**Background**

Small and mid-sized workshops want to load machines, pack and assemble with a robot that shares the floor with people and needs no fence. They lack a six-axis collaborative arm that stands on a table and is moved between jobs. It works from our existing control box, which holds the stop circuit. We expect to build 600 a year and sell them at a middle price.

**Goals**

- Carry 7 kg anywhere within 800 mm, measured from shoulder axis to wrist axis, and hold it at full stretch for as long as the task asks.
- Repeat a position within ±0.1 mm.
- Turn every joint at least ±155°, as far as table and links allow, and the tool at least ±190°.
- Reach at least 120°/s at each joint.
- Hold its pose when power fails. A trapped person must be freed with the motor supply off.
- Show its status to people nearby.
- Let a service engineer exchange a failed joint drive on site.

**Constraints**

- At most 33 kg, so that two people can lift it.
- Without its cables, the foot stays within a 210 mm circle.
- The box gives 48 V and about 700 W, with separately switched feeds for motors, brakes and logic. Its cables end in an M12 L-coded plug for power and an M12 D-coded plug for EtherCAT.
- Tools fit ISO 9409-1-50-4-M6. Grippers need 24 V at up to 0.8 A, RS-485 or CAN, one input and one output, through an 8-pin M8 plug.
- Nothing on the arm may catch on clothing.
- Indoor use with dust and splashing water, IP54.
- Safety to ISO 10218-1, with contact limits to ISO/TS 15066.

# The design

**What full stretch asks of each joint**

I start with the arm level and take the payload's centre 30 mm in front of the tool face. Seven kilograms weigh 68.7 N. I split the 800 mm into 450 for the upper arm and 350 for the forearm, and the tool face lies 228 mm beyond J5. The payload alone then puts 68.7 × 1.058 = 73 N m on J2 and 68.7 × 0.608 = 42 N m on J3. With the weight of links and drives I estimate 150 and 70 N m. J4 is worst with the hand square to the forearm: the lever is √(183² + 258²) = 316 mm, so 22 N m, or about 29 with wrist and hand. J5 sees about 21.

Repeatability rules out a planetary gear. At 1,028 mm, 0.1 mm is a third of an arc minute, and even a good planetary has one to three. I use strain wave gears.

**Letting the arm fold**

With upper arm and forearm in one plane, a fold of 155° leaves their axes 87 mm apart at 200 mm from the elbow, where the tubes need about 100. So I set the upper arm 205 mm beside J1 and bring the forearm back to 3.5 mm. The two now pass each other.

A wrist whose three axes meet in a point would be neater to control. But a small joint drive is about 130 mm long with its plugs, and three cannot share one point without shafts and bevel gears. I offset J6 by 183 mm instead. Each drive gets its own leg of a bent pipe, and hand and forearm, both Ø96, pass with 87 mm between them.

**Three sizes of joint**

Every joint is a hollow module: output flange, gear with crossed roller bearing, frameless motor, brake, encoders and drive board. One size for all would be simpler, but a large module at the elbow adds 2 kg of bought parts and 9 N m to J2. A small one gives 0.32 × 101 × 0.7 = 23 N m where J3 needs 70. Three sizes it is.

- J1 and J2: size 32 hat-type gear, 121:1, 500 W. The motor gives 1.6 × 121 × 0.7 = 135 N m; I rate the joint at 121, with a limit of 432 for stops.
- J3: size 25, 160:1, 330 W. 0.78 × 160 × 0.7 = 87 N m, limit 197.
- J4 to J6: size 17 hat-type, 101:1, 100 W. Rated 21 N m, limit 80.

J3 is the awkward one. A hat-type size 25 is 110 mm across and the elbow's mouth is 100. A cup-type set fits a Ø90 module, with its circular spline held still and the output bearing round the cup. That costs a special spline flange and an extra carrier for the shaft's front bearing.

J3's motor turns at 25 × 160 = 4,000 rpm for 150°/s. The brakes are spring applied. Even if the gears had no friction, J3's would hold 1 × 160 = 160 N m, 2.3 times its load, and the others hold more than twice theirs. With gear friction they slip at 484, 213 and 83 N m, below the gears' momentary ratings, so an overloaded joint at rest slips at its brake before its teeth are in danger.

The stator is shrunk into an aluminium housing, which also carries the heat away. The shaft is hardened and ground 42CrMo4 for the seal lip and bearing seats. The output flanges are 7075-T6, because the next link hangs on their threads. The other turned pieces are 6061-T6. Holes, flats and notches are cut after turning, which suits 600 to 1,800 of each a year without moulds or dies.

**Bent links with a way in**

The six links are hollow, curved and all different. Milling cannot reach round the bend, and die-casting tools for six shapes do not pay at 600 a year. I choose cored sand castings in A356-T6 with a 4.2 mm wall and about 2 mm of stock on machined faces. At its narrowest closed section, Ø104, the upper arm has a section modulus of about 31,600 mm³, so 432 N m gives 14 MPa. The corner openings are weaker and need a proof load.

Those openings let the core out and let a key reach the screws that hold upper arm, elbow, forearm and hand. PC-ABS covers close them. They are moulded, since they continue the link's double curve, with 1° of draft and foam gaskets die cut to their rims. The wrist should come off J4 with J5's drive still in it, and that drive fills its corner, so this link sits on a turned coupling with eight radial M4 screws, hidden under a silicone band.

In each mouth that houses a drive, a milled cup centres the module, a ledge takes its screws and one dowel clocks it. At the shoulder the wall round the seam seal is (150 − 144) / 2 = 3 mm.

**Two leads instead of a loom**

Cables outside would catch on people. With the amplifiers in the box, J1's tube, 27 mm inside, would have to pass the phases, brakes and encoders of all six motors, since J1's own sits in the shoulder. A drive board in every joint leaves two leads, at most 4 mm thick: supply and EtherCAT. They run through each cable tube in ready-made sections, gripped only at the bracket, so that a free loop shares the twist. The brackets are moulded in PA6-GF30. Each board's rim gives its heat through a soft pad and an aluminium sleeve to the motor housing.

**Foot and tool end**

The base is turned from 6061-T6, with a laser-cut plate below. Six M8 bolts on Ø168 hold it. A tipping moment of 432 N m loads the worst by 4 × 432 / (6 × 0.168) = 1.7 kN, which is light for M8. Both M12 sockets sit at the back between two bolts. At the other end a turned sleeve houses the gripper board, which hangs from the flange that closes it. A light ring in PC sits on the hand.

**Building and servicing it**

Each module is built and run in on the bench. J1 and J2 go into the shoulder, then the base is screwed on. Each further link is bolted to what comes before it; elbow, forearm, wrist and hand then receive their own modules. J4 is plugged in before it slides home. The tool end and covers come last. For service, a module comes out whole once the link on its output is off.

**Check against the brief**

- *Payload:* met, with lasting holds on the brakes. At full stretch J2 carries 150 N m against 121 rated, and J4, with the hand square to the forearm, 29 against 21. J3 holds, 70 against 87. J5 has no margin, about 21 against 21, even with the payload's centre at those 30 mm. Moving through the pose is within the limits; the drives watch winding temperature and slow the arm or park it on its brakes. A wider J2 gear would widen shoulder and base and add weight. Instead, the drives close the brakes for every lasting hold: J2's carries 3 × 121 = 363 N m, J4's and J5's 0.62 × 101 = 63 each. With 0.4 mm of play between brake disc and hub, J2 alone would turn by 0.03° and let the tool give 0.5 mm at 1,028 mm, against ±0.1 mm asked. So every disc is ordered with 0.04 mm at most. J2 to J5 then let the tool give 0.05 + 0.03 + 0.01 + 0.02 = 0.11 mm in height from end to end of their play, J4 because the tool lies 183 mm beside its axis, and J1 lets it give 0.05 mm sideways; how far it gives in all is to be tested.
- *Reach:* met, 450 + 350 = 800 mm.
- *Repeatability:* to be tested. In lasting holds the play of the brake discs takes 0.11 mm in height and 0.05 mm sideways of the 0.2 mm that ±0.1 mm allows.
- *Travel:* met, ±175° against ±155° asked, and ±215° against ±190° at the tool. At J3's very end J5 comes within 106 mm of J2's axis, where shoulder and wrist need 75 + 48, so the controller stops it earlier; at 155° the two axes are still 199 mm apart. Past about 160° J4 must also have turned the hand aside, since at zero it lies in the upper arm's way. There are no hard stops; software alone limits the cables' twist, and their life is to be tested.
- *Speed:* met by rating, 150°/s at J1 to J3 and 180°/s beyond. The 120°/s asked need 20 × 121 = 2,420 rpm from J1's and J2's motors, 3,200 from J3's and 2,020 from the rest; at rated power and torque they turn at about 2,980, 4,040 and 2,980.
- *Mass:* met, 29 kg of the 33 allowed.
- *Foot:* met, 186 mm across in a circle of 210.
- *Supply:* 48 V and both plugs met; 700 W to be tested. The motors' ratings add up to 1,630 W, so the motion planner keeps them from peaking together.
- *Power failure and freeing a person:* holding is met by the brakes. For freeing, the box feeds the brake and logic supplies with the motor supply off, and one brake is opened at a time; to be tested, as the arm sinks slowly. Opening J2 or J3 can lower it onto the trapped person, so the manual has a helper bear the arm first, which at full stretch takes 150 / 1.028 = 146 N at the tool.
- *Tool face and gripper port:* the face is met, with four M6 on Ø50 and a Ø63 pilot, and so is the 8-pin socket. Six of its pins would do for 24 V, return, two data lines, one input and one output, but the model doesn't show the tool board's circuit for RS-485 or CAN and the two signals, which must still be drawn. The port is laid out for 24 V at 1 A, but its power is missed at full load: six drive boards at full logic load take 6 × 5.25 = 32 W and a gripper at 0.8 A takes 19 W, together 51 W before losses, against 48 W on the shared 1 A logic supply. That supply must give 2 A. Its wires of 0.25 mm² can carry that, with 2² × 0.07 = 0.3 W of heat a metre. Motors, brakes and logic return through one pin of the power socket, rated 16 A, so the motor supply must be held to 16 − 1 − 2 = 13 A.
- *Status light:* missed from behind, where the hand hides the ring; met only on the side that it faces. A second ring must go on the hand's opposite side; its room beside J6's drive has to be worked out.
- *Catching on clothing:* to be tested. No cable of the arm runs outside the links, but the gripper socket stands 2 mm out of its sleeve and the two M12 sockets 3 mm out of the base's column, and the plugs on them stand out further. If cloth catches there, the plugs need smooth guards, which the model lacks. An earthing block on the base's column would stand 20 mm out. Sunk in the column, an earthing screw would need 0.8 mm for the lug, 3 for the head and 7.5 for the thread's hole, together 11.3 mm of a 10 mm wall. So the two M3 earthing screws sit in the foot, between two of its bolts. Their heads end at 11 + 0.8 + 3 = 14.8 mm above the table, where the foot is 16.5 mm high.
- *Exchange on site:* met by the layout, though J2 has to come out before J1 can be unplugged, and for J1 the arm has to leave its table, since the base is unscrewed from below.
- *IP54, ISO 10218-1 and contact limits:* to be tested. Contact is judged from motor current, without torque sensors. At full stretch, 150°/s at J1 moves the tool at about 2.62 × 1.03 = 2.7 m/s, so the speed that keeps to the contact limits must be worked out and set in the controller.
- *Price:* not costed, so a middle price isn't shown; parts and assembly must be priced before release.

Two margins are thin: J3's twelve M3 screws in the elbow hold an estimated 233 N m, and its brake slips at 213; the eight M5 screws of J1 and of J2 in the shoulder hold 530, and those brakes slip at 484. Their tightening torque has to be controlled, and since I assume a friction of 0.15, a trial must show that the brakes slip first.

You will not find these two changes in the model that follows: the supply currents and the second light ring. They, the gripper port's circuit, the pricing and the manual's page on freeing hold up its release. Please tell me whether your box can feed 2 A to the logic and hold the motors to 13 A.

design.py (build123d, millimetres) builds the pieces and their assembly, and ends with product, the parts list, where each made piece names the folder of its shop programs. Its other words: bodies: what moves as one, the first standing still; joins: how the copies of a body hold; joints: a tree, each at 0 in the pose drawn; couples: gears, screws, belts and cables; cables: drawn only; order: each copy with the way it comes from, and how far; show: about six seconds of the product at work; stands: false if it is held, hung or bolted down; mounted: what a wall, door or bench holds; carries: the load of its use; yearly: how many are made in a year; spec: the ratings, loads, sizes and flows of such a product; drives: what moves each axis; tools: tool points with their payload; tolerances: datums, sizes and fits that matter, by piece. Part 1 of 3:

FILE: design.py
"""Six-axis collaborative arm: 7 kg payload, 800 mm reach, six hollow joint modules in cast pipe-bend links."""

import functools
import math
from types import SimpleNamespace as Sizes

from build123d import *


# ---------------------------------------------------------------- axes
J1_HEIGHT = 77.5  # table to the J1 seam
J2_HEIGHT = 299.5
UPPER_ARM_LENGTH = 450
FOREARM_LENGTH = 350
J2_SEAM = 121  # sideways from J1, toward the upper arm
UPPER_ARM_SIDE = 205
J3_SEAM = 78.5
FOREARM_SIDE = 3.5
J4_SEAM = 224  # along the forearm from J3
J5_SEAM = 114  # sideways from J4
WRIST_OFFSET = 183
J6_SEAM = 168  # from J5
FLANGE_REACH = 228
ELBOW_SEAM = 62  # below J3
ELBOW_GAP = 0.6
SEAM_GAP = 1  # between two links that turn on each other
POSE = (-20, -14, 95, 0, 99, 0)  # J1 to J6, from the arm standing straight up
TRAVEL = (175, 175, 175, 175, 175, 215)
SPEED = (150, 150, 150, 180, 180, 180)

# ---------------------------------------------------------------- links
# A link is a pipe bend: leg a runs along +X and leg b along +Z from the point where their axes meet.
# Each leg lists (distance from that point, diameter), from the bend to its mouth.
# throat: radius of the inner corner; full: 2 gives a round outer corner, 3 a fuller one.
WALL = 4.2
# The shoulder swells by 2 in its bend, which keeps the wall round J2's cup
SHOULDER = Sizes(a=((83, 152), (110, 150), (J2_SEAM, 150)), b=((83, 152), (140, 150), (J2_HEIGHT - J1_HEIGHT, 150)), throat=8, full=2.7)
UPPER_ARM = Sizes(a=((76, 150), (UPPER_ARM_SIDE - J2_SEAM - SEAM_GAP, 150)),
                  b=((87, 128), (180, 114), (290, 106), (350, 104), (UPPER_ARM_LENGTH - ELBOW_SEAM - ELBOW_GAP, 104)), throat=12, full=2.3)
ELBOW = Sizes(a=((56, 104), (ELBOW_SEAM, 104)), b=((56, 104), (110, 100), (UPPER_ARM_SIDE - J3_SEAM, 100)), throat=4, full=2.8)
WRIST_D = 96  # the last three bends are alike
J4_D = 90
FOREARM = Sizes(a=((54, WRIST_D), (J3_SEAM - FOREARM_SIDE - SEAM_GAP, WRIST_D)), b=((54, WRIST_D), (110, WRIST_D), (205, J4_D), (J4_SEAM, J4_D)), throat=6, full=2.9)
WRIST = Sizes(a=((54, WRIST_D), (85, J4_D), (FOREARM_LENGTH - J4_SEAM - SEAM_GAP, J4_D)), b=((54, WRIST_D), (J5_SEAM, WRIST_D)), throat=6, full=2.9)
HAND = Sizes(a=((54, WRIST_D), (WRIST_OFFSET - J5_SEAM - SEAM_GAP, WRIST_D)), b=((54, WRIST_D), (J6_SEAM, WRIST_D)), throat=6, full=2.9)
BEND_STEPS = 12
EDGE_BREAK = 0.4  # chamfer on cut edges that a hand meets
BAND_WIDTH, BAND_NECK, BAND_STRETCH = 16, 85, 1  # the elastic ring behind the J4 seam
BEAD_AT, BEAD_WIDTH, BEAD_DEPTH = 1.2, 1.5, 1  # a bead inside the band lies in a groove of the neck
# Under the band, radial screws hold the wrist on a coupling, so that it comes off J4 from outside. One is out of step and clocks it
COUPLING_D, COUPLING_SHOULDER, COUPLING_SCREWS = 76, 68, (10, *range(45, 360, 45))
COUPLING_SCREW, COUPLING_SCREW_AT, COUPLING_THREAD, SUNK_HEAD, SUNK_BY = (4, 12), 8, 8.8, 8.96, 0.3
NOSE_D, NOSE_AT = 74, 11.2  # the coupling's O-ring sits on a narrower nose, and passes the screw holes without touching them
NOSE_STEP, NOSE_LEAD = NOSE_AT + 0.3, 0.6  # the wrist's step for it, and that step's lead-in

# Corner covers. tilt: of the seat, from facing away from leg a; seat: its distance from the corner;
# shift: of the oval along the seat; screws: (along, across) from the oval's middle; rest: a foot at the end that has no screw.
SHOULDER_COVER = Sizes(link=SHOULDER, tilt=45, seat=27.5, shift=2, length=132, width=102, screws=((23, 40), (23, -40), (-58.5, 0)), rest=True)
ARM_COVER = Sizes(link=UPPER_ARM, tilt=29, seat=14, shift=21, length=140, width=100, screws=((25, 38.5), (25, -38.5), (-62.5, 0)), rest=False)
ELBOW_COVER = Sizes(link=ELBOW, tilt=30, seat=18.5, shift=12, length=90, width=76, screws=((-7, 30.5), (-7, -30.5)), rest=False)
HAND_COVER = Sizes(link=HAND, tilt=35, seat=12.5, shift=7.5, length=90, width=76, screws=((19, 27), (19, -27), (-37.5, 0)), rest=True)  # the third screw, behind the crown
WRIST_COVER = Sizes(**vars(HAND_COVER) | {"screws": ((1.5, 30.5), (1.5, -30.5)), "rest": False})  # on forearm and wrist
COVER_WALL, COVER_GAP, COVER_DRAFT = 2.2, 0.4, 1
COVER_ROOT, LUG_ROOT = 1.2, 1.5  # radii inside a cover: under its dome, and between its rim and the screws' lugs
COVER_LEDGE, LEDGE_THICK, LUG_D, LUG_THICK = 4.5, 4.5, 9, 7
GASKET, GASKET_FITTED, GASKET_WIDTH = 2, 1.35, 3.2  # closed-cell EPDM foam, self-adhesive, squeezed by a third
REST_RIB, REST_REACH = 1.4, 6.5
COVER_GRIP, COVER_RECESS = 2.2, 6.2  # under a cover screw's head; the recess round it

# Status light on the hand's outer side
LIGHT_AT = 105  # from J5
LIGHT_D, DISC_D, LIGHT_GAP = 58, 40, 0.2
LIGHT_FLOOR, LIGHT_WING_FLOOR, LIGHT_WING = 42, 37, 18  # from J6: the pocket's floor, and its two deeper sides
LAMP_FLOOR, LAMP_BAY = 39.5, (34, 42, 3)  # the lamp board lies sunk, and shines under the disc into the ring
LIGHT_WALL, LAMP_BOARD_D, LAMP_BOARD_THICK, LAMP_LEAD_HOLE = 1.6, 28, 0.8, 7

# ---------------------------------------------------------------- base and tool end
BASE_D, FOOT_D, FOOT_EDGE, FOOT_HEIGHT, FOOT_BLEND = 150, 186, 10, 23, 8
BASE_TOP = J1_HEIGHT - SEAM_GAP
BASE_BORE, BASE_GASKET_D = 130, 138
FOOT_BOLTS, FOOT_CIRCLE, FOOT_HOLE, FOOT_SEAT_D, FOOT_SEAT = 6, 168, 9, 17, 12  # M8, on ISO 7089 washers
FOOT_PIN, FOOT_PIN_DEPTH = 6, 8
PLATE_D, PLATE_PLAY, PLATE_THICK, PLATE_RECESS, PLATE_CIRCLE = 150, 1, 1.5, 5, 143
SOCKET_ANGLES, SOCKET_HEIGHT, SOCKET_FACE, SOCKET_SPOT = (78, 102), 44, 74, 22  # power and EtherCAT, behind the column and between two foot bolts
EARTH_SCREWS, EARTH_SEAT, EARTH_THREAD = (140, 160), 11, 6  # M3, sunk in the foot between two of its bolts; their seats are as wide as the bolts', and open outward for the lugs
HOLDER_R, HOLDER, HOLDER_THICK = 51.5, (17, 22, 26), 1.5  # an angle under the base's web for the supply's in-line connector: wide, flange, leg
HOLDER_SCREWS = (8, 17)
INLINE_DEPTH, INLINE = 15, (9.4, 12.4)  # how far the connector hangs under the web, and its section
ISOLATOR_R, ISOLATOR, ISOLATOR_PITCH = 44, (24, 56, 3), 46  # the board with the EtherCAT port's transformer, across from the holder: wide, long, corner radius
ISOLATOR_PLUGS = {"cable": -14, "arm": 14}  # along it
SLEEVE_BORE, SLEEVE_MOUTH, SLEEVE_LIP = 88, 68, 12
TOOL_SOCKET_AT, TOOL_SOCKET_FACE, TOOL_SOCKET_SPOT = 20, 47.3, 14
FLANGE_D, FLANGE_PROUD, FLANGE_CIRCLE = 84, 6.5, 76
FLANGE_SUNK, FLANGE_PLAY, FLANGE_SPIGOT = 4.5, 0.2, 5  # in the sleeve
# ISO 9409-1-50-4-M6. The face stands ISO_STEP before the flange's rim
ISO_PILOT, ISO_PILOT_HEIGHT, ISO_STEP, ISO_CIRCLE, ISO_RECESS, ISO_RECESS_DEPTH, ISO_PIN = 63, 6, 1.5, 50, 31.5, 6, 6
ISO_RELIEF, RELIEF_BREAK = 81, 0.3  # a groove inside the rim gives the pilot its height, and takes a tool's collar; the chamfer of its edge
SLEEVE_LENGTH = FLANGE_REACH - J6_SEAM - SEAM_GAP - FLANGE_PROUD - ISO_STEP
FLANGE_SEAT = SLEEVE_LENGTH - FLANGE_SUNK
TOOL_BOARD_D, TOOL_PILLARS, TOOL_PILLAR_R = 62, (90, 210, 330), 26
TOOL_PLUGS = {"supply": ("Two-pole", 288, 25), "bus": ("Data", 252, 25), "port": ("Port", 150, 25)}  # under the tool board: connector, angle, radius

# ---------------------------------------------------------------- joint modules, all
# A module's z runs from its output face (0) back toward its drive board.
STAND_OUT, PILOT_DEPTH = 5, 4  # the output flange stands out of its link, and into the next
FIT, GLUE_GAP, GRIP = 0.04, 0.05, 0.04  # play of a pilot, play of a bonded seat, interference of a hub
PIN_GRIP, SEAT_GRIP = 0.02, 0.01  # interference of a dowel, and of a bearing's inner ring (k5)
SLIDE, CATCH = 0.02, 0.5  # play of a ring that slides in its seat; of the shaft in the housing's web, which keeps the rotor off the stator while it is fitted
ROOT_PLAY, CUP_PLAY = 0.12, 0.2  # of an output flange in the next link, and of a module in its own
DRIVE_FLAT = 0.5  # depth of the flats under cam and brake hub
BEARING_WIDTH, SHAFT_SEAL_WIDTH, SEAM_SEAL_WIDTH = 7, 4, 6
PLATE, BRAKE_PILOT, BRAKE_FLANGE, BRAKE_LENGTH, WAVE_WASHER = 5, 1, 3, 14, 0.8
HEAT_WALL, HEAT_FOOT = 1.6, 2  # the sleeve that leads the drive board's heat into the motor housing
GAP_PAD, GAP_PAD_FITTED, GAP_PAD_WIDTH = 2, 1.4, 2.5  # between its rim and the board, whose height scatters by 0.3: soft filled silicone, 3 W/m K, self-adhesive
RING_WIDTH, BOARD, LOW_PILLAR, HIGH_PILLAR, BRACKET_HEIGHT = 4, 1.6, 6, 10, 14.4
READER_CHIP, ENCODER_GAP, RING_ROOM = 0.6, 0.4, 1.5  # each encoder ring is set to its gap by a gauge, and has this room to slide before its shoulder
TUBE_BEARING_AT = 5  # over the drive board
BUS_D, SUPPLY_D, LEAD_SIDE = 3.7, {"large": 4, "small": 3.7}, 2.3  # the two harness leads, the supply's up to J3 and behind it, and how far each lies beside the axis
PANEL, LIP, BARB, BUSH_WALL = 1.5, 2, 0.5, 1.25  # of the grommet that grips the leads in a bracket, and of the open bush in an output flange
BRACKET_EYE = 15  # lets a harness plug through
GROOVE_AT, GROOVE_WIDTH, SQUEEZE = 1.2, {1: 1.5, 1.5: 2.15}, 0.2  # an O-ring on a spigot: from its end, by cord; share of the cord
REAR_SCREWS = (45, 135, 215, 315)  # one is out of step, so that bearing plate, brake and heat sleeve fit one way only
CLOCK_ANGLE, CLOCK_PIN_OUT, CLOCK_HOLE = 30, 4, 5  # the cup centres a module in its link, and one dowel clocks it
LEDGE_ROOT, LEDGE_LEAD = 0.5, 0.4  # radius between cup and ledge; lead-in of the ledge's bore
SET_SCREW, SET_ANGLE = (2.5, 6), 180  # of the encoder rings, reached between two standoffs; the motor ring's bears on the shaft's flat
# socket: across, along, high; plug: across, along, and the height of its back when mated
CONNECTORS = {"Harness large": Sizes(socket=(7.4, 12.7, 9.9), plug=(6.8, 9.9, 17), sold_as="Micro-Fit+, 2 x 3 poles, 13 A a pole, for wire to 1.3 mm2"),
              "Harness small": Sizes(socket=(6, 8.4, 9.9), plug=(5.7, 8.4, 16), sold_as="Nano-Fit, 2 x 3 poles, 6.5 A a pole, for wire to 0.5 mm2"),
              "Motor large": Sizes(socket=(7.4, 24.7, 9.9), plug=(6.8, 21.9, 17), sold_as="Micro-Fit+, 2 x 7 poles, 13 A a pole"),
              "Motor small": Sizes(socket=(7.4, 15.7, 9.9), plug=(6.8, 12.9, 17), sold_as="Micro-Fit+, 2 x 4 poles, 13 A a pole"),
              "Data": Sizes(socket=(4.3, 8.3, 4.2), plug=(4.2, 6.3, 7.3), sold_as="JST GH, 4 poles, 1 A a pole"),
              "Lamp": Sizes(socket=(4.3, 5.8, 4.2), plug=(4.2, 3.8, 7.3), sold_as="JST GH, 2 poles, 1 A a pole"),
              "Port": Sizes(socket=(4.3, 15.8, 4.2), plug=(4.2, 13.8, 7.3), sold_as="JST GH, 10 poles, 1 A a pole"),
              "Two-pole": Sizes(socket=(4.5, 5.9, 6), plug=(4.4, 5.8, 8), sold_as="JST PH, 2 poles, 100 V, 2 A a pole")}
DOWEL, DOWEL_LENGTH, DOWEL_HOLE = 4, 10, 7
DOWELS = {"Dowel": (DOWEL, DOWEL_LENGTH), "Clock dowel": (6, 12)}
HEAD = {2.5: 4.5, 3: 5.5, 4: 7, 5: 8.5, 6: 10}  # ISO 4762
WASHER = {4: (8, 0.8), 5: (10, 1), 6: (12, 1.6)}  # captive, under the screws that hold a link
CLEARANCE = {2.5: 2.7, 3: 3.4, 4: 4.5, 5: 5.5, 6: 6.6}
PITCH = {2.5: 0.45, 3: 0.5, 4: 0.7, 5: 0.8, 6: 1}
# J3's gear is of the cup type, whose size 25 is no wider than a hat of size 20. Its circular spline stands still, and is ordered with a flange as wide as the output bearing,
# drilled like it. Its flexspline drives the output flange by its boss, and the output bearing lies round its wall.
BOSS_D, BOSS_BORE, BOSS_THICK, BOSS_CIRCLE, BOSS_SCREW, BOSS_SCREWS = 40, 20, 3, 30, (6, 16), tuple(22.5 + 45 * k for k in range(8))  # cup set 25
CUP_WALL, CUP_TEETH, DIAPHRAGM_AT, CAM_HUB = 24, 10, 2, 7  # from the boss's face to the teeth; their width; from that face to the diaphragm; length of the cam's hub
ROLLER_BORE, ROLLER_PILOT, ROLLER_WEB, ROLLER_THREAD = 64, 54, 6, 5  # the output bearing's inner ring, whose web lies before the diaphragm
ROLLER_D, ROLLER_TRACK = 4, 72.5  # its crossed rollers, and their circle
CARRIER_D, CARRIER_BORE, CARRIER_HUB, CARRIER_LIP = 36, 19, 5.5, 1  # holds the shaft's front bearing inside the cup, on a neck of the output flange
SEAL_BOSS_D, SEAL_BOSS = 36, 3  # the shaft seal stands forward into the cam's dished back, which leaves the motor its length


def module(**sizes):
    """A module's sizes, and the depths at which its parts follow each other."""
    m = Sizes(**sizes)
    if m.form == "hat":
        m.z_bearing = m.flange_t + m.spline_t  # crossed roller bearing
        m.z_hat = m.z_bearing + m.roller_t  # the gear's fixed flange
        m.z_front, m.z_cam = m.flange_t, m.z_bearing + 3  # both ends of the cam's hub
        m.rim_t, m.track_d, m.track_depth, m.seal_boss = m.flange_t, m.spline_d + 1, m.roller_t / 6, 0
        m.hat_step, sealed = m.spline_d + 3, round(m.teeth + 2.6)  # pilot of the motor housing in that flange; the O-ring on the output flange's back
    else:
        m.z_hat = m.flange_t + CUP_WALL
        m.z_bearing = m.z_hat - m.roller_t
        m.z_front, m.z_cam = m.z_hat, m.z_hat + CAM_HUB
        m.track_d, m.track_depth, m.seal_boss, sealed = ROLLER_TRACK, ROLLER_D / math.sqrt(2), SEAL_BOSS, ROLLER_PILOT
    m.z_floor = m.z_front - BEARING_WIDTH - WAVE_WASHER  # of the front bearing's seat
    m.z_collar = m.z_hat + m.hat_t  # motor housing
    m.z_ledge = m.z_collar + m.collar_t  # the link's ledge
    m.z_wall = m.z_collar + m.wall_t
    m.z_stack = m.z_wall + 1 + m.winding
    m.z_plate = m.z_stack + m.stack + m.winding + 4
    m.z_brake = m.z_plate + PLATE
    m.z_rear_bearing = m.z_brake - BRAKE_PILOT - BEARING_WIDTH
    m.z_pillar = m.z_brake + BRAKE_LENGTH
    m.z_reader = m.z_pillar + LOW_PILLAR
    m.z_board = m.z_reader + BOARD + HIGH_PILLAR
    m.z_top = m.z_board + BOARD
    m.seal_d = m.od + 2
    m.hub_d = m.flange_d - ROOT_PLAY  # the output flange, on which the seam seal runs
    m.z_ring = m.z_reader - READER_CHIP - ENCODER_GAP - RING_WIDTH  # motor encoder ring
    m.z_hub = m.z_ring - RING_ROOM  # the brake hub's back
    m.z_output_ring = m.z_reader + BOARD + READER_CHIP + ENCODER_GAP
    m.z_foot = m.z_brake + BRAKE_FLANGE  # heat sleeve
    m.z_tube_end = m.z_top + TUBE_BEARING_AT + m.tube_bearing[2]
    m.tube_d = m.tube[0] + 1  # up to the output encoder ring's seat
    m.clock_d, m.clock_length = DOWELS[m.clock]
    m.hub_bore, m.ring_bore = m.end_bearing[0] - 0.5, m.end_bearing[0] - 1
    m.notch_r = m.lead_r[0] - 3.5
    kinds = {"supply in": f"Harness {m.inlet}", "supply out": f"Harness {m.rear}", "bus in": "Data", "bus out": "Data", "motor": f"Motor {m.rear}", "brake": "Two-pole", "lamp": "Lamp"}
    m.plugs = {name: (kinds[name], *at) for name, at in m.plugs.items()}
    m.o_rings = (sealed, m.hat_step + 2, round(m.flange_d - 2 * m.cord))
    return m


DIAGONALS = (45, 135, 225, 315)
# link_screws hold a module in its link; gear_screws hold gear and motor housing together
EIGHT = dict(link_screws=tuple(a for a in range(15, 360, 30) if a not in DIAGONALS), gear_screws=DIAGONALS)
TWELVE = dict(link_screws=tuple(range(15, 360, 30)), gear_screws=(0, 90, 180, 270))
# spline_screws hold the output flange on the output bearing, through the circular spline of a hat; rim_t: the flange's thickness there
# root_screws hold the next link on the output flange; its dowel stands at 0, on the medium one in the twelfth screw's place
# ratio: turns of the motor for one of the output; a cup's flexspline runs against its motor
# inlet: size of the supply lead that comes in; plugs: angle and radius of each socket, all on the drive board's open side. lead_angle, lead_r: where the leads of motor and brake leave the windings, and pass the board
# phases: diameter of a bundle of the motor's wires; bundles: each one's side in the notch; brake_lead: its place there, outward and sideways
# shrink: interference of the stator in its widest seat, so that the aluminium still grips the steel when the motor is hot
SMALL_REAR = dict(end_bearing=(20, 32, 7), seal_land=25, tube_bearing=(15, 24, 5), shaft_seal=32, cam_bore=22, shaft_bore=17, tube=(15, 13), ring_d=34,
                  pillars=(0, 120, 240), pillar_r=21, header_r=28, lead_angle=258, bundles=(0.9,), brake_lead=(0, -3.2), eye=12, cord=1, rear="small", clock="Dowel")
LARGE = module(size="large", inlet="large", clock="Clock dowel", form="hat", gear=32, ratio=121, od=142, circle=132, screw=5, link_screw=45, gear_screw=35, ledge_t=11, ledge_d=121,
               flange_d=116, flange_t=18, root_circle=70, root_screws=tuple(range(15, 360, 30)), root_screw=(6, 22), root_web=10, root_hole=56,
               spline_d=110, spline_t=13, spline_circle=100, spline_screw=(5, 30), spline_grip=8, cup=79.7, teeth=82.4, roller_t=25, hat_t=3,
               collar_t=9, wall_t=4.5, housing_d=101, rear_circle=95,
               stator=85, shrink=0.1, stack=23, winding=5.5, gap_d=63, rotor_bore=51, rim=2.2, brake_d=84,
               end_bearing=(40, 52, 7), seal_land=50, tube_bearing=(30, 42, 7), shaft_seal=58, cam_bore=42, shaft_bore=35, tube=(30, 27), ring_d=56,
               board_d=88, pillars=(0, 135, 240), pillar_r=33, header_r=39, lead_angle=255, lead_r=(37.5, 37.5), phases=4, bundles=(-2.1, 2.1), brake_lead=(2.9, 0), eye=15, cord=1.5, rear="large", **EIGHT,
               plugs={"motor": (200, 35), "brake": (229, 38.5), "supply in": (275, 36), "bus in": (264, 26.5), "supply out": (301, 36), "bus out": (290, 26.5)})
MEDIUM = module(size="medium", inlet="large", form="cup", gear=25, ratio=-160, od=90, circle=84, screw=3, link_screw=45, gear_screw=35, ledge_t=9, ledge_d=78,
                flange_d=74, flange_t=14, root_circle=46, root_screws=tuple(range(30, 360, 30)), root_screw=(5, 18), root_web=8.5, root_hole=35,
                rim_t=8.5, spline_circle=62, spline_screw=(4, 8), spline_grip=4, cup=61.3, teeth=63.2, roller_t=19, hat_t=12.5, hat_step=73,
                collar_t=7, wall_t=0.5, housing_d=74, rear_circle=67,
                stator=60, shrink=0.08, stack=20, winding=4.5, gap_d=45, rotor_bore=33, rim=1.8, brake_d=60, board_d=76, lead_r=(27.2, 33), phases=4, **SMALL_REAR, **TWELVE,
                plugs={"motor": (180, 29), "brake": (235, 32), "supply in": (70, 28), "bus in": (42, 28), "supply out": (294, 28), "bus out": (318, 28)})
SMALL = module(size="small", inlet="small", form="hat", gear=17, ratio=101, od=80, circle=74, screw=3, link_screw=35, gear_screw=25, ledge_t=10, ledge_d=68,
               flange_d=64, flange_t=14, root_circle=40, root_screws=tuple(22.5 + 45 * k for k in range(8)), root_screw=(4, 16), root_web=7, root_hole=30,
               spline_d=60, spline_t=6.5, spline_circle=54, spline_screw=(3, 20), spline_grip=6.5, cup=41.7, teeth=43.4, roller_t=17, hat_t=2.5,
               collar_t=7, wall_t=7.5, housing_d=64, rear_circle=57,
               stator=50, shrink=0.07, stack=14, winding=4, gap_d=35, rotor_bore=26, rim=1.6, brake_d=50, board_d=66, lead_r=(23, 28.2), phases=3.4, **SMALL_REAR, **EIGHT,
               plugs={"motor": (180, 25), "brake": (231, 28), "supply in": (66, 25.5), "bus in": (40, 27.5), "supply out": (294, 25.5), "bus out": (320, 27.5), "lamp": (100, 27)})
STATOR_SEAT_BAND = 0.025  # a stator's seat may be this much under its size, and nothing over it
SPLINE_SCREWS = tuple(range(15, 360, 30))
# Cap screws are of class 12.9, and all screws have a locking patch. Torques in N m: M2.5 0.2, set screws 0.1; M3 0.2 on covers, 2 in the elbow's ledge, else 1.8; M4 4, countersunk 2.5; M5 7; M6 12, in J3's flexspline 18.
# At a friction of 0.15 the screw circles hold, in N m (large, medium, small): gear on output flange 600, 260, 135; next link 605, 250, 110; module in its link 530, 233, 125.
# The brakes slip before them, at 484, 213 and 83. The washers press on the castings with 140 MPa at most.
LEAD_NOTCH = 9  # way of the motor's and the brake's leads through bearing plate, brake and drive board


# ---------------------------------------------------------------- features that many pieces share
UPRIGHT = (Align.CENTER, Align.CENTER, Align.MIN)
FLIP = Rot(180, 0, 0)


def polar(circle, angles):
    return [(circle / 2 * math.cos(math.radians(a)), circle / 2 * math.sin(math.radians(a))) for a in angles]


def broken(profile):
    """A profile of (diameter, z) or (diameter, z, chamfer) corners as plain (radius, z) points."""
    corners, points = [Vector(p[0] / 2, p[1]) for p in profile], []
    for k, (corner, given) in enumerate(zip(corners, profile)):
        if len(given) == 2:
            points.append(corner)
        else:
            points += [corner + (other - corner).normalized() * given[2] for other in (corners[k - 1], corners[(k + 1) % len(corners)])]
    return [(p.X, p.Y) for p in points]


def turned(profile, *blends):
    """The profile revolved about Z. blends: (diameter, z, radius) of each corner that is rounded."""
    with BuildPart(mode=Mode.PRIVATE) as body:
        with BuildSketch(Plane.XZ) as section:
            Polygon(*broken(profile), align=None)
            for d, z, radius in blends:
                fillet(section.vertices().sort_by_distance((d / 2, z))[0], radius)
        revolve(section.sketch, axis=Axis.Z)
    return body.part


def ring(bore, outside, z0, z1, edge=0.0):
    corner = (edge,) if edge else ()
    return turned([(bore, z0, *corner), (outside, z0, *corner), (outside, z1, *corner), (bore, z1, *corner)])


def bores(d, z0, z1, points=((0, 0),)):
    """Holes of one size between two heights, to be taken away."""
    return [Pos(x, y, min(z0, z1)) * Solid.make_cylinder(d / 2, abs(z1 - z0)) for x, y in points]


def drill_depth(size, thread):
    return thread + 3 * PITCH[size]


def tapped(size, z, thread, points, point=0.0):
    """Blind threads from the face at z; a negative length goes down. point: the drill's, as a share of its diameter."""
    deep = math.copysign(drill_depth(size, abs(thread)), thread)
    core = size - PITCH[size]
    hole = turned([(0, z), (size, z), (size, z + thread), (core, z + thread), (core, z + deep), (0, z + deep + math.copysign(point * core, thread))])
    return [Pos(x, y) * hole for x, y in points]


def broken_mouths(d, z, points):
    """The chamfers of holes that go down from the face at z."""
    cone = turned([(0, z), (d + 2 * EDGE_BREAK, z), (d - 1, z - EDGE_BREAK - 0.5), (0, z - EDGE_BREAK - 0.5)])
    return [Pos(x, y) * cone for x, y in points]


def spigot_groove(d, cord, end, way):
    """The groove of an O-ring that seals in a bore of diameter d, behind a spigot's end; way: toward the spigot's root."""
    return ring(d - 2 * (1 - SQUEEZE) * cord, d + 1, *sorted(end + way * z for z in (GROOVE_AT, GROOVE_AT + GROOVE_WIDTH[cord])))


def groove_middle(cord):
    return GROOVE_AT + GROOVE_WIDTH[cord] / 2


def remove(shapes, place=Location()):
    add([place * shape for shape in shapes], mode=Mode.SUBTRACT)


def diameter_at(leg, s):
    """A leg's diameter at the distance s from the corner."""
    for (s0, d0), (s1, d1) in zip(leg, leg[1:]):
        if s < s1:
            return d0 + (d1 - d0) * max(s - s0, 0) / (s1 - s0)
    return leg[-1][1]


def bend_rows(link, wall):
    """Sections of a link, wall inside its skin: (inner x, inner z, outer x, outer z, half width).
    They stand square in the legs, fan out round the throat, and run on past both mouths."""
    ra, rb = link.a[0][1] / 2, link.b[0][1] / 2
    cx, cz = rb + link.throat, ra + link.throat
    step, rows = (cx + rb) * 1.7 / BEND_STEPS, []
    for k in range(math.ceil((link.a[-1][0] - cx) / step) + 2, 0, -1):
        x = cx + k * step
        r = diameter_at(link.a, x) / 2 - wall
        rows.append((x, r, x, -r, r))
    for k in range(BEND_STEPS + 1):
        sin, cos = math.sin(k * math.pi / 2 / BEND_STEPS), abs(math.cos(k * math.pi / 2 / BEND_STEPS))
        swell = (sin ** link.full + cos ** link.full) ** (-1 / link.full)
        rows.append((cx - (link.throat + wall) * sin, cz - (link.throat + wall) * cos,
                     cx - (cx + rb - wall) * swell * sin, cz - (cz + ra - wall) * swell * cos, ra * cos ** 2 + rb * sin ** 2 - wall))
    for k in range(1, math.ceil((link.b[-1][0] - cz) / step) + 3):
        z = cz + k * step
        r = diameter_at(link.b, z) / 2 - wall
        rows.append((r, z, -r, z, r))
    for _ in range(2):  # blend each row with its neighbours, so that legs, tapers and throat flow into each other
        rows = [rows[0], *(tuple((p + 2 * q + r) / 4 for p, q, r in zip(*three)) for three in zip(rows, rows[1:], rows[2:])), rows[-1]]
    return rows


def bend_section(xi, zi, xo, zo, half):
    """The ellipse of one row, as three splines; the second spans the outer side."""
    middle, inward, side = Vector(xi + xo, 0, zi + zo) / 2, Vector(xi - xo, 0, zi - zo) / 2, Vector(0, half, 0)
    thirds = []
    for first, last in ((0, 120), (120, 240), (240, 360)):
        turns = [math.radians(angle) for angle in range(first, last + 1, 15)]
        points = [middle + inward * math.cos(t) + side * math.sin(t) for t in turns]
        ways = [side * math.cos(t) - inward * math.sin(t) for t in (turns[0], turns[-1])]
        thirds.append(Edge.make_spline(points, ways, parameters=turns, scale=False))
    return Wire(thirds)


def bend(link, wall=0.0):
    """The solid inside a link's skin, or inside a wall of it."""
    return lofted(tuple(bend_rows(link, wall)))


@functools.cache
def lofted(rows):
    return Solid.make_loft([bend_section(*row) for row in rows])


def skin(link, stock=0.0):
    """A link's outer body, cut square at both mouths."""
    with BuildPart() as body:
        add(bend(link))
        with Locations((link.a[-1][0] + stock, 0, link.b[-1][0] + stock)):
            Box(700, 300, 700, align=(Align.MAX, Align.CENTER, Align.MAX), mode=Mode.INTERSECT)
    return body.part


# ---------------------------------------------------------------- links
def mouth(link, leg):
    """A mouth's own frame: on its face, z into the link, x toward the throat."""
    if leg == "a":
        return Plane((link.a[-1][0], 0, 0), x_dir=(0, 0, 1), z_dir=(-1, 0, 0)).location
    return Plane((0, 0, link.b[-1][0]), x_dir=(1, 0, 0), z_dir=(0, 0, -1)).location


def seat_plane(cover):
    """A cover's own frame: on its seat, z outward, x along the oval toward leg b."""
    sin, cos = math.sin(math.radians(cover.tilt)), math.cos(math.radians(cover.tilt))
    along, out = Vector(-sin, 0, cos), Vector(-cos, 0, -sin)
    return Plane(out * cover.seat + along * cover.shift, x_dir=along, z_dir=out)


def oval_arcs(cover, grow):
    """The cover's outline, grown all round: end radius, flank radius, and the point at which the two arcs meet."""
    a, b = cover.length / 2, cover.width / 2
    end = round(1.08 * b * b / a)
    flank = (a * a + b * b - 2 * a * end) / (2 * (b - end))
    way = Vector(a - end, flank - b).normalized()
    return end + grow, flank + grow, (a - end + way.X * (end + grow), way.Y * (end + grow))


def oval(cover, grow=0.0):
    _, _, (x, y) = oval_arcs(cover, grow)
    a, b = cover.length / 2 + grow, cover.width / 2 + grow
    arcs = (((x, -y), (a, 0), (x, y)), ((x, y), (0, b), (-x, y)), ((-x, y), (-a, 0), (-x, -y)), ((-x, -y), (0, -b), (x, -y)))
    return Face(Wire([Edge.make_three_point_arc(*points) for points in arcs]))


def rounded_face(width, height, radius):
    return RectangleRounded(width, height, radius, mode=Mode.PRIVATE).face()


def on_column(angle, height, radius):
    """A frame on the side of something round: z outward, y along its axis."""
    return Rot(0, 0, angle) * Plane((radius, 0, height), x_dir=(0, 1, 0), z_dir=(1, 0, 0)).location


def prism(face, z0, z1):
    return Solid.extrude(Pos(0, 0, z0) * face, (0, 0, z1 - z0))


def lugs(cover, d, points=None):
    """The eyes round a cover's screws, or round other points, each joined to the rim."""
    eyes = []
    for x, y in points or cover.screws:
        outward = math.degrees(math.atan2(y / cover.width ** 2, x / cover.length ** 2))
        with BuildSketch(mode=Mode.PRIVATE) as eye:
            with Locations(Pos(x, y) * Rot(0, 0, outward)):
                Circle(d / 2)
                Rectangle(d, d, align=(Align.MIN, Align.CENTER))
        eyes.append(eye.face())
    return eyes


def opening(cover):
    rest = [(cover.length / 2 - REST_REACH / 2, 0)] * cover.rest
    return oval(cover, -COVER_LEDGE).cut(*lugs(cover, LUG_D, [*cover.screws, *rest])).face()


def root_spot(m):
    """Diameter that is faced behind a root flange, for its screws' washers."""
    return m.root_circle + WASHER[m.root_screw[0]][0] + 1


def root_depth(m):
    return PILOT_DEPTH + m.root_web


def ledge_depth(m):
    return m.z_ledge - STAND_OUT


def ledge_thread(m):
    return m.ledge_t + 3.5 * PITCH[m.screw]


def clock_points(m, turn=0):
    return polar(m.circle, (CLOCK_ANGLE + turn,))


STOCK = 2  # cast on every face that is machined
BACK_STOCK = 1.6
SPIGOT_HEIGHT, SPIGOT_WEB = PILOT_DEPTH + ELBOW_GAP, 5


def mouth_pad(kind, m, leg):
    """Metal that is cast inside a leg's mouth, as a profile in the mouth's frame."""
    rim, wall = leg[-1][1] - 2, leg[-1][1] - 2 * WALL

    def blend(z):
        """Where the leg is straight, the pad's back runs out into its wall."""
        if leg[-1][0] - z - 6.5 < leg[0][0]:
            return [(rim, -10), (rim, z + 1)]
        return [(rim, -10), (rim, z + 6.5), (wall - 1.2, z + 2.6), (wall - 3.4, z + 1.1), (wall - 6.4, z + 0.4)]

    if kind == "module":  # a cup with a ledge for the module's collar
        low, hole, ledge = m.od - 2 * STOCK, m.ledge_d - 2 * STOCK, ledge_depth(m)
        rim = max(rim, m.od + CUP_PLAY + 2 * WALL)
        return [(low, -10), *blend(ledge + m.ledge_t), (hole, ledge + m.ledge_t), (hole, ledge - STOCK),
                (low - 5.6, ledge - STOCK - 0.3), (low - 2.8, ledge - STOCK - 0.8), (low - 0.8, ledge - STOCK - 1.9), (low, ledge - STOCK - 3.5)]
    if kind == "neck":  # a ring with a shoulder for the coupling
        return [(COUPLING_SHOULDER, -10), *blend(BAND_WIDTH + 4.4), (COUPLING_SHOULDER, BAND_WIDTH + 4)]
    hole, depth = m.root_hole - 2 * STOCK, root_depth(m) + BACK_STOCK if kind == "root" else SPIGOT_WEB
    return [(hole, -10), *blend(depth + 0.4), (hole, depth)]  # a bulkhead


def coupling_screws(radius):
    """The frames of the wrist's radial screws, in its mouth."""
    return [on_column(angle, COUPLING_SCREW_AT, radius) for angle in COUPLING_SCREWS]


def band_groove():
    return ring(BAND_NECK - 2 * BEAD_DEPTH, BAND_NECK + 1, BEAD_AT, BEAD_AT + BEAD_WIDTH)


def rim_depth(kind):
    """Where a link's skin ends, behind its mouth's face."""
    return BAND_WIDTH if kind == "neck" else 0


def rim_break(kind, leg):
    """What the chamfer takes off the skin's end, in the mouth's frame."""
    d, z = leg[-1][1] - 2 * EDGE_BREAK, rim_depth(kind)
    return turned([(d - 1, z - 0.5), (d + 3, z - 0.5), (d + 3, z + 1.5)])


def mouth_cuts(kind, m):
    """What is machined in a mouth, in its frame."""
    if kind == "module":
        ledge, seat, bore, behind = ledge_depth(m), SEAM_SEAL_WIDTH + 0.5, m.od + CUP_PLAY, ledge_depth(m) + m.ledge_t + STOCK
        cup = turned([(0, -1), (m.seal_d + 3, -1), (m.seal_d, 0.5), (m.seal_d, seat), (bore, seat), (bore, ledge), (m.ledge_d, ledge, LEDGE_LEAD), (m.ledge_d, behind), (0, behind)],
                     (bore, ledge, LEDGE_ROOT))
        return [cup, *tapped(m.screw, ledge, ledge_thread(m), polar(m.circle, m.link_screws), 0.3), *bores(m.clock_d + PIN_GRIP, ledge, ledge + CLOCK_HOLE, clock_points(m))]
    if kind == "neck":
        hole, sink = CLEARANCE[COUPLING_SCREW[0]], SUNK_HEAD + 2 * SUNK_BY
        countersunk = turned([(0, 0), (sink, 0), (hole, (hole - sink) / 2), (hole, -6), (0, -6)])
        bore = turned([(0, -1), (COUPLING_D + 3, -1), (COUPLING_D, 0.5), (COUPLING_D, NOSE_STEP), (NOSE_D, NOSE_STEP, NOSE_LEAD), (NOSE_D, BAND_WIDTH), (0, BAND_WIDTH)])
        return [bore, ring(BAND_NECK, J4_D + 10, -1, BAND_WIDTH), band_groove(), *(place * countersunk for place in coupling_screws(BAND_NECK / 2))]
    size, screws, pin = m.root_screw[0], polar(m.root_circle, m.root_screws), polar(m.root_circle, (0,))
    if kind == "root":
        web, pilot = root_depth(m), m.flange_d
        recess = turned([(0, -1), (pilot + 3, -1), (pilot, 0.5), (pilot, PILOT_DEPTH), (m.root_hole, PILOT_DEPTH), (m.root_hole, web),
                         (root_spot(m), web), (root_spot(m), web + 3), (0, web + 3)])
        return [recess, *bores(CLEARANCE[size], 0, web + 1, screws), *bores(DOWEL + PIN_GRIP, 0, web + 1, pin)]
    top, under = -SPIGOT_HEIGHT - 1, SPIGOT_WEB + 2  # a spigot, like an output flange
    return [*bores(m.root_hole, top, under), *bores(size, top, under, screws), *bores(DOWEL - PIN_GRIP, top, under, pin), spigot_groove(m.flange_d, m.cord, -SPIGOT_HEIGHT, 1)]


def light_plane():
    """The status light's frame: on J6, z outward, x along the hand toward the flange."""
    return Plane((0, 0, LIGHT_AT), x_dir=(0, 0, 1), z_dir=(-1, 0, 0))


def light_wings():
    with BuildSketch(mode=Mode.PRIVATE) as wings:
        Circle(LIGHT_D / 2 + LIGHT_GAP)
        Rectangle(2 * LIGHT_D, 2 * LIGHT_WING, mode=Mode.SUBTRACT)
        fillet(wings.vertices(), 1.25)
    return wings.faces()


# A356-T6: the foundry solution treats and ages them before they are machined. turn: how far a module is turned in its cup, so that its plugs lie where the link has room
CASTINGS = {
    "shoulder": Sizes(link=SHOULDER, cover=SHOULDER_COVER, a=("module", LARGE), b=("module", LARGE), turn={"a": 107, "b": 270}),
    "upper arm": Sizes(link=UPPER_ARM, cover=ARM_COVER, a=("root", LARGE), b=("spigot", MEDIUM)),
    "elbow": Sizes(link=ELBOW, cover=ELBOW_COVER, a=("root", MEDIUM), b=("module", MEDIUM), turn={"b": 22}),
    "forearm": Sizes(link=FOREARM, cover=WRIST_COVER, a=("root", MEDIUM), b=("module", SMALL)),
    "wrist": Sizes(link=WRIST, cover=WRIST_COVER, a=("neck", SMALL), b=("module", SMALL), turn={"b": -25}),
    "hand": Sizes(link=HAND, cover=HAND_COVER, a=("root", SMALL), b=("module", SMALL)),
}


def cut_frame(casting, leg):
    """The frame of what is machined in a mouth."""
    return mouth(casting.link, leg) * Rot(0, 0, getattr(casting, "turn", {}).get(leg, 0))


def cover_pad(casting):
    """The cast ledge and lugs behind a cover, kept clear of the module that passes them."""
    cover = casting.cover
    with BuildPart(mode=Mode.PRIVATE) as pad:
        add(prism(oval(cover, 4).cut(opening(cover)).face(), -LEDGE_THICK, 45))
        add([prism(eye, -LUG_THICK, -1) for eye in lugs(cover, LUG_D - 0.6)])
        for leg in "ab":
            kind, m = getattr(casting, leg)
            if kind == "module":
                remove(bores(m.housing_d + 2 * STOCK, 0, m.z_brake + 1) + bores(m.board_d + 2 * STOCK, 0, m.z_top - STAND_OUT + STOCK),
                       seat_plane(cover).location.inverse() * mouth(casting.link, leg))
    return seat_plane(cover).location * pad.part


@functools.cache
def room(name):
    """The hollow of a casting, as its core forms it."""
    casting = CASTINGS[name]
    link = casting.link
    with BuildPart(mode=Mode.PRIVATE) as hollow:
        add(bend(link, WALL))
        for leg in "ab":
            remove([turned(mouth_pad(*getattr(casting, leg), getattr(link, leg)))], mouth(link, leg))
        remove([cover_pad(casting)])
        if name == "hand":  # behind the light's pocket
            behind = light_plane().location * bores(LIGHT_D + 9, WRIST_D / 4, WRIST_D / 2)[0]
            remove([behind - Solid.make_cylinder(SMALL.housing_d / 2 + 4, J6_SEAM)])
        add(seat_plane(casting.cover).location * prism(opening(casting.cover), -LEDGE_THICK - 0.5, 60))
    return hollow.part


def link_casting(name):
    casting = CASTINGS[name]
    link, cover, bay = casting.link, casting.cover, rounded_face(*LAMP_BAY)
    with BuildPart() as part:
        add(skin(link))
        if casting.b[0] == "spigot":
            d = casting.b[1].hub_d
            add(mouth(link, "b") * turned([(0, 1), (0, -SPIGOT_HEIGHT), (d, -SPIGOT_HEIGHT, 0.5), (d, 1)]))
        remove([room(name)])
        for leg in "ab":
            kind, m = getattr(casting, leg)
            remove(mouth_cuts(kind, m), cut_frame(casting, leg))
            remove([rim_break(kind, getattr(link, leg))], mouth(link, leg))
        remove([prism(oval(cover, COVER_GAP), 0, 60), *bores(3, 1, -LUG_THICK - 1.5, cover.screws)], seat_plane(cover).location)
        if name == "hand":
            remove([*bores(LIGHT_D + 2 * LIGHT_GAP, LIGHT_FLOOR, WRIST_D), *bores(LAMP_LEAD_HOLE, SMALL.housing_d / 2, WRIST_D)], light_plane().location)
            remove([prism(bay, LAMP_FLOOR, WRIST_D), *(prism(wing, LIGHT_WING_FLOOR, WRIST_D) for wing in light_wings())], light_plane().location)
    return part.part


def make_shoulder():
    return link_casting("shoulder")


def make_upper_arm():
    return link_casting("upper arm")


def make_elbow():
    return link_casting("elbow")


def make_forearm():
    return link_casting("forearm")


def make_wrist():
    return link_casting("wrist")


def make_hand():
    return link_casting("hand")


def make_wrist_band():
    """As moulded; stretched on the neck, it lies flush with the links."""
    bore, outside = BAND_NECK - BAND_STRETCH, J4_D - BAND_STRETCH
    with BuildPart() as band:
        add(turned([(bore, 0), (outside, 0), (outside, BAND_WIDTH, 0.8), (bore, BAND_WIDTH, 0.5)]))
        add(ring(bore - 2 * BEAD_DEPTH, BAND_NECK, BEAD_AT + 0.05, BEAD_AT + BEAD_WIDTH - 0.05))
    return band.part


COUPLING_PROFILE = [(SMALL.flange_d, 0, 0.5), (COUPLING_D - FIT, 0, 0.3), (COUPLING_D - FIT, NOSE_AT, 0.3), (NOSE_D - ROOT_PLAY, NOSE_AT),
                    (NOSE_D - ROOT_PLAY, BAND_WIDTH, 0.6), (root_spot(SMALL), BAND_WIDTH, 0.3),
                    (root_spot(SMALL), root_depth(SMALL)), (SMALL.root_hole, root_depth(SMALL), 0.5), (SMALL.root_hole, PILOT_DEPTH), (SMALL.flange_d, PILOT_DEPTH)]


def make_wrist_coupling():
    with BuildPart() as coupling:
        add(turned(COUPLING_PROFILE))
        remove([spigot_groove(NOSE_D, SMALL.cord, BAND_WIDTH, -1)])
        remove(bores(CLEARANCE[SMALL.root_screw[0]], 0, root_depth(SMALL), polar(SMALL.root_circle, SMALL.root_screws)))
        remove(bores(DOWEL + PIN_GRIP, 0, root_depth(SMALL), polar(SMALL.root_circle, (0,))))
        for place in coupling_screws(COUPLING_D / 2):
            remove(tapped(COUPLING_SCREW[0], 0, -COUPLING_THREAD, [(0, 0)], 0.3), place)
    return coupling.part


# ---------------------------------------------------------------- covers and status light
def drafted_oval(cover, grow, z=GASKET_FITTED):
    return extrude(Pos(0, 0, z) * oval(cover, grow), 45, dir=(0, 0, 1), taper=COVER_DRAFT, mode=Mode.PRIVATE)

def cover_dome(cover):
    """The skin inside a cover's oval, with its screw recesses and holes."""
    with BuildPart(mode=Mode.PRIVATE) as dome:
        add(drafted_oval(cover, 0))
        add(seat_plane(cover).to_local_coords(bend(cover.link)), mode=Mode.INTERSECT)
        head = GASKET_FITTED + COVER_GRIP
        recess = turned([(0, 0), (CLEARANCE[3], 0), (CLEARANCE[3], head), (COVER_RECESS, head), (COVER_RECESS + 1.4, head + 40), (0, head + 40)])
        remove([Pos(x, y) * recess for x, y in cover.screws])
    return dome.part


def cover_hollow(cover, below=10):
    """The room under the dome, with its corners rounded. It runs on below the rim."""
    z, lean = GASKET_FITTED - below, below * math.tan(math.radians(COVER_DRAFT))
    with BuildPart(mode=Mode.PRIVATE) as hollow:
        add(drafted_oval(cover, lean - COVER_WALL, z))
        add(seat_plane(cover).to_local_coords(bend(cover.link, COVER_WALL)), mode=Mode.INTERSECT)
        remove([extrude(Pos(0, 0, z) * eye, 45, dir=(0, 0, 1), taper=-COVER_DRAFT, mode=Mode.PRIVATE) for eye in lugs(cover, LUG_D - 2 * lean)])
        fillet([edge for edge in hollow.edges(Select.NEW) if abs(edge.tangent_at().Z) > 0.98], LUG_ROOT)
        fillet(hollow.faces().sort_by(Axis.Z)[-1].edges(), COVER_ROOT)
        if cover.rest:
            remove([extrude(rest_rib(cover), 25, dir=(0, 0, 1), taper=-COVER_DRAFT / 2, mode=Mode.PRIVATE)])
    return hollow.part


def rest_rib(cover):
    return Pos(cover.length / 2, 0) * Face.make_rect(2 * REST_REACH, REST_RIB)


def cover_feet(cover):
    """They stand on the casting inside the gasket, so that the screws clamp solid plastic; each head seals on its flat seat."""
    inside = prism(oval(cover, -GASKET_WIDTH - 0.3), 0, GASKET_FITTED)
    pads = lugs(cover, LUG_D - 0.6) + [rest_rib(cover)] * cover.rest
    return [(prism(pad, -1, GASKET) & inside).cut(*bores(CLEARANCE[3], -1, GASKET, cover.screws)) for pad in pads]


def corner_cover(cover):
    with BuildPart() as part:
        add(cover_dome(cover))
        remove([cover_hollow(cover)])
        add(cover_feet(cover))
    return part.part


def gasket(cover):
    with BuildPart() as part:
        add(prism(oval(cover), 0, GASKET))
        remove([prism(oval(cover, -GASKET_WIDTH), 0, GASKET)])
    return part.part


def make_shoulder_cover():
    return corner_cover(SHOULDER_COVER)


def make_arm_cover():
    return corner_cover(ARM_COVER)


def make_elbow_cover():
    return corner_cover(ELBOW_COVER)


def make_wrist_cover():
    return corner_cover(WRIST_COVER)


def make_hand_cover():
    return corner_cover(HAND_COVER)


def make_shoulder_gasket():
    return gasket(SHOULDER_COVER)


def make_arm_gasket():
    return gasket(ARM_COVER)


def make_elbow_gasket():
    return gasket(ELBOW_COVER)


def make_wrist_gasket():
    return gasket(WRIST_COVER)


def make_hand_gasket():
    return gasket(HAND_COVER)


def hand_tube(wall=0.0):
    """The hand's straight leg in the light's frame."""
    return Solid.make_cylinder(WRIST_D / 2 - wall, 200, Plane((-100, 0, 0), x_dir=(0, 0, -1), z_dir=(1, 0, 0)))


def light_bed():
    """All that lies under the light ring: the pocket's floor, and the slopes down to its deeper sides."""
    half = [(LIGHT_WING + 2.5, LIGHT_FLOOR), (LIGHT_WING + 4, LIGHT_WING_FLOOR), (60, LIGHT_WING_FLOOR), (60, 0)]
    with BuildPart(mode=Mode.PRIVATE) as bed:
        with BuildSketch(Plane.YZ) as section:
            Polygon(*half, *[(-y, z) for y, z in reversed(half)], align=None)
        extrude(section.sketch, 60, both=True)
    return bed.part


def light_band(wall):
    """The light ring's body, or with a wall the channel in its back."""
    inner, outer, lean = DISC_D + 2 * wall, LIGHT_D - 2 * wall, 0.8
    with BuildPart(mode=Mode.PRIVATE) as band:
        add(turned([(inner, LIGHT_WING_FLOOR - 1), (outer, LIGHT_WING_FLOOR - 1), (outer - lean, WRIST_D / 2 + 1), (inner + 0.3, WRIST_D / 2 + 1)]))
        add(hand_tube(wall), mode=Mode.INTERSECT)
    return band.part


def make_light_ring():
    with BuildPart() as lens:
        add(light_band(0))
        ribs = [extrude(Pos(0, y, LIGHT_WING_FLOOR - 2) * Face.make_rect(LIGHT_D, 7), 16, taper=-2, mode=Mode.PRIVATE) for y in (LIGHT_WING + 2, -LIGHT_WING - 2)]
        remove([light_band(LIGHT_WALL).cut(*ribs)])
        remove([light_bed()])
    return lens.part


def disc_posts():
    post = turned([(0, LAMP_FLOOR), (2.5, LAMP_FLOOR), (2.8, LIGHT_FLOOR + 4.3), (0, LIGHT_FLOOR + 4.3)])
    return [(Pos(x, y) * post) & hand_tube(LIGHT_WALL / 2) for x, y in polar(LAMP_BOARD_D + 5, (35, 145, 215, 325))]


def make_light_disc():
    """Opaque. Ring and disc are bedded in clear silicone, which fills both seams."""
    with BuildPart() as disc:
        add(bores(DISC_D, LIGHT_FLOOR, WRIST_D / 2 + 1))
        add(hand_tube(), mode=Mode.INTERSECT)
        remove([hand_tube(LIGHT_WALL)])
        add(disc_posts())
    return disc.part


def make_lamp_board():
    with BuildPart() as board:
        Cylinder(LAMP_BOARD_D / 2, LAMP_BOARD_THICK, align=UPRIGHT)
    return board.part


# ---------------------------------------------------------------- base
BASE_WEB = BASE_TOP - root_depth(LARGE)
BASE_PROFILE = [(PLATE_D, 0, 0.5), (FOOT_D, 0, 1), (FOOT_D, FOOT_EDGE), (BASE_D, FOOT_HEIGHT), (BASE_D, BASE_TOP, 1),
                (LARGE.flange_d, BASE_TOP, 0.5), (LARGE.flange_d, BASE_TOP - PILOT_DEPTH), (LARGE.root_hole, BASE_TOP - PILOT_DEPTH),
                (LARGE.root_hole, BASE_WEB, 0.5), (BASE_BORE, BASE_WEB), (BASE_BORE, PLATE_RECESS + GASKET_FITTED),
                (BASE_GASKET_D, PLATE_RECESS + GASKET_FITTED), (BASE_GASKET_D, PLATE_RECESS), (PLATE_D, PLATE_RECESS)]
BASE_BLEND, FOOT_TOP = (BASE_D, FOOT_HEIGHT, FOOT_BLEND), FOOT_HEIGHT + 2  # between column and foot; the top of the bolts' seats in it
FOOT_POINTS = polar(FOOT_CIRCLE, range(0, 360, 360 // FOOT_BOLTS))
FOOT_PIN_POINTS = polar(FOOT_CIRCLE, (90, 270))
PLATE_POINTS = polar(PLATE_CIRCLE, range(30, 360, 60))
EARTH_POINTS = polar(FOOT_CIRCLE, EARTH_SCREWS)
HOLDER_POINTS = [(HOLDER_R, y) for y in HOLDER_SCREWS]
ISOLATOR_HOLES = [(0, ISOLATOR_PITCH / 2), (0, -ISOLATOR_PITCH / 2)]
ISOLATOR_POINTS = [(-ISOLATOR_R, y) for _, y in ISOLATOR_HOLES]
AT_SOCKETS = [on_column(angle, SOCKET_HEIGHT, SOCKET_FACE) for angle in SOCKET_ANGLES]


def make_base():
    with BuildPart() as base:
        add(turned(BASE_PROFILE, BASE_BLEND))
        remove(bores(FOOT_HOLE, 0, FOOT_HEIGHT, FOOT_POINTS) + bores(FOOT_PIN, 0, FOOT_PIN_DEPTH, FOOT_PIN_POINTS))
        remove(bores(FOOT_SEAT_D, FOOT_SEAT, FOOT_TOP, FOOT_POINTS))
        remove(bores(CLEARANCE[LARGE.root_screw[0]], BASE_WEB, BASE_TOP, polar(LARGE.root_circle, LARGE.root_screws)))
        remove(bores(DOWEL + PIN_GRIP, BASE_WEB, BASE_TOP, polar(LARGE.root_circle, (0,))))
        remove(tapped(3, PLATE_RECESS, 6, PLATE_POINTS))
        remove(bores(3, BASE_WEB, BASE_TOP, HOLDER_POINTS) + bores(2.5, BASE_WEB, BASE_TOP, ISOLATOR_POINTS))  # tapped through, under J1's output flange
        remove(bores(FOOT_SEAT_D, EARTH_SEAT, FOOT_TOP, EARTH_POINTS) + tapped(3, EARTH_SEAT, -EARTH_THREAD, EARTH_POINTS))  # left bare, for the earth contact
        for place in AT_SOCKETS:  # M16 x 1.5, for M12 panel sockets, whose own O-rings seal on the spot faces
            remove(bores(SOCKET_SPOT, 0, 5) + bores(16, 1, -13), place)
    return base.part


def make_base_plate():
    with BuildPart() as plate:
        Cylinder((PLATE_D - PLATE_PLAY) / 2, PLATE_THICK, align=UPRIGHT)
        remove(bores(CLEARANCE[3], 0, PLATE_THICK, PLATE_POINTS))
    return plate.part


WINDOW = tuple(size + 0.3 for size in INLINE)
IN_HOLDER = Plane((0, HOLDER_THICK, -INLINE_DEPTH), x_dir=(1, 0, 0), z_dir=(0, 1, 0)).location  # the in-line connector: on the leg's inner face, z toward the panel sockets


def make_plug_holder():
    """Its flange lies under z = 0 and runs along +Y; its leg hangs down."""
    (width, flange, leg), t = HOLDER, HOLDER_THICK
    with BuildPart() as holder:
        with BuildSketch(Plane.YZ) as section:
            Polygon((0, 0), (0, -leg), (t, -leg), (t, -t), (flange, -t), (flange, 0), align=None)
            fillet(section.vertices().sort_by_distance((0, 0))[0], 2 * t)
            fillet(section.vertices().sort_by_distance((t, -t))[0], t)
        extrude(section.sketch, width / 2, both=True)
        remove(bores(CLEARANCE[3], 0, -t, [(0, y) for y in HOLDER_SCREWS]))
        remove([prism(Face.make_rect(*WINDOW), 0, -t)], IN_HOLDER)
    return holder.part


def make_isolator_board():
    with BuildPart() as board:
        with BuildSketch():
            RectangleRounded(*ISOLATOR)
        extrude(amount=BOARD)
        remove(bores(CLEARANCE[2.5], 0, BOARD, ISOLATOR_HOLES))
    return board.part


BASE_GASKET = (BASE_BORE + 0.4, BASE_GASKET_D - 0.6)


def make_base_gasket():
    with BuildPart() as part:
        add(ring(*BASE_GASKET, 0, GASKET))
    return part.part


# ---------------------------------------------------------------- tool end; z runs from the J6 seam toward the tool
SLEEVE_PROFILE = [(SMALL.flange_d, 0, 0.5), (WRIST_D, 0, 0.5), (WRIST_D, SLEEVE_LENGTH, 1.5), (FLANGE_D + FLANGE_PLAY, SLEEVE_LENGTH, 0.3),
                  (FLANGE_D + FLANGE_PLAY, FLANGE_SEAT), (SLEEVE_MOUTH, FLANGE_SEAT, 0.5),
                  (SLEEVE_MOUTH, FLANGE_SEAT - SLEEVE_LIP), (SLEEVE_BORE, FLANGE_SEAT - SLEEVE_LIP), (SLEEVE_BORE, root_depth(SMALL)),
                  (SMALL.root_hole, root_depth(SMALL), 0.5), (SMALL.root_hole, PILOT_DEPTH), (SMALL.flange_d, PILOT_DEPTH)]
FLANGE_POINTS, FLANGE_THREAD = polar(FLANGE_CIRCLE, SMALL.root_screws), 7.6
FLANGE_PIN_POINTS, FLANGE_PIN_DEPTH, FLANGE_CORD = polar(FLANGE_CIRCLE, (0,)), 4.5, 1.5
AT_TOOL_SOCKET = on_column(0, TOOL_SOCKET_AT, TOOL_SOCKET_FACE)


def make_tool_sleeve():
    with BuildPart() as sleeve:
        add(turned(SLEEVE_PROFILE))
        remove(bores(CLEARANCE[SMALL.root_screw[0]], 0, root_depth(SMALL), polar(SMALL.root_circle, SMALL.root_screws)))
        remove(bores(DOWEL + PIN_GRIP, 0, root_depth(SMALL), polar(SMALL.root_circle, (0,))))
        remove(tapped(3, FLANGE_SEAT, -FLANGE_THREAD, FLANGE_POINTS))
        remove(bores(DOWEL - PIN_GRIP, FLANGE_SEAT - DOWEL_HOLE, FLANGE_SEAT, FLANGE_PIN_POINTS))
        remove(bores(TOOL_SOCKET_SPOT, 0, 3) + bores(10, 1, -6), AT_TOOL_SOCKET)  # M10 x 1, for an M8 panel socket
    return sleeve.part


FLANGE_THICK = FLANGE_SUNK + FLANGE_PROUD
FLANGE_FACE, FLANGE_GRIP = FLANGE_THICK + ISO_STEP, 3.2
FLANGE_PROFILE = [(0, -FLANGE_SPIGOT), (SLEEVE_MOUTH - FIT, -FLANGE_SPIGOT, 0.8), (SLEEVE_MOUTH - FIT, 0), (FLANGE_D, 0, 0.4), (FLANGE_D, FLANGE_THICK, 0.4),
                  (ISO_PILOT, FLANGE_THICK), (ISO_PILOT, FLANGE_FACE, 0.4), (ISO_RECESS, FLANGE_FACE, 0.5),
                  (ISO_RECESS, FLANGE_FACE - ISO_RECESS_DEPTH), (0, FLANGE_FACE - ISO_RECESS_DEPTH)]
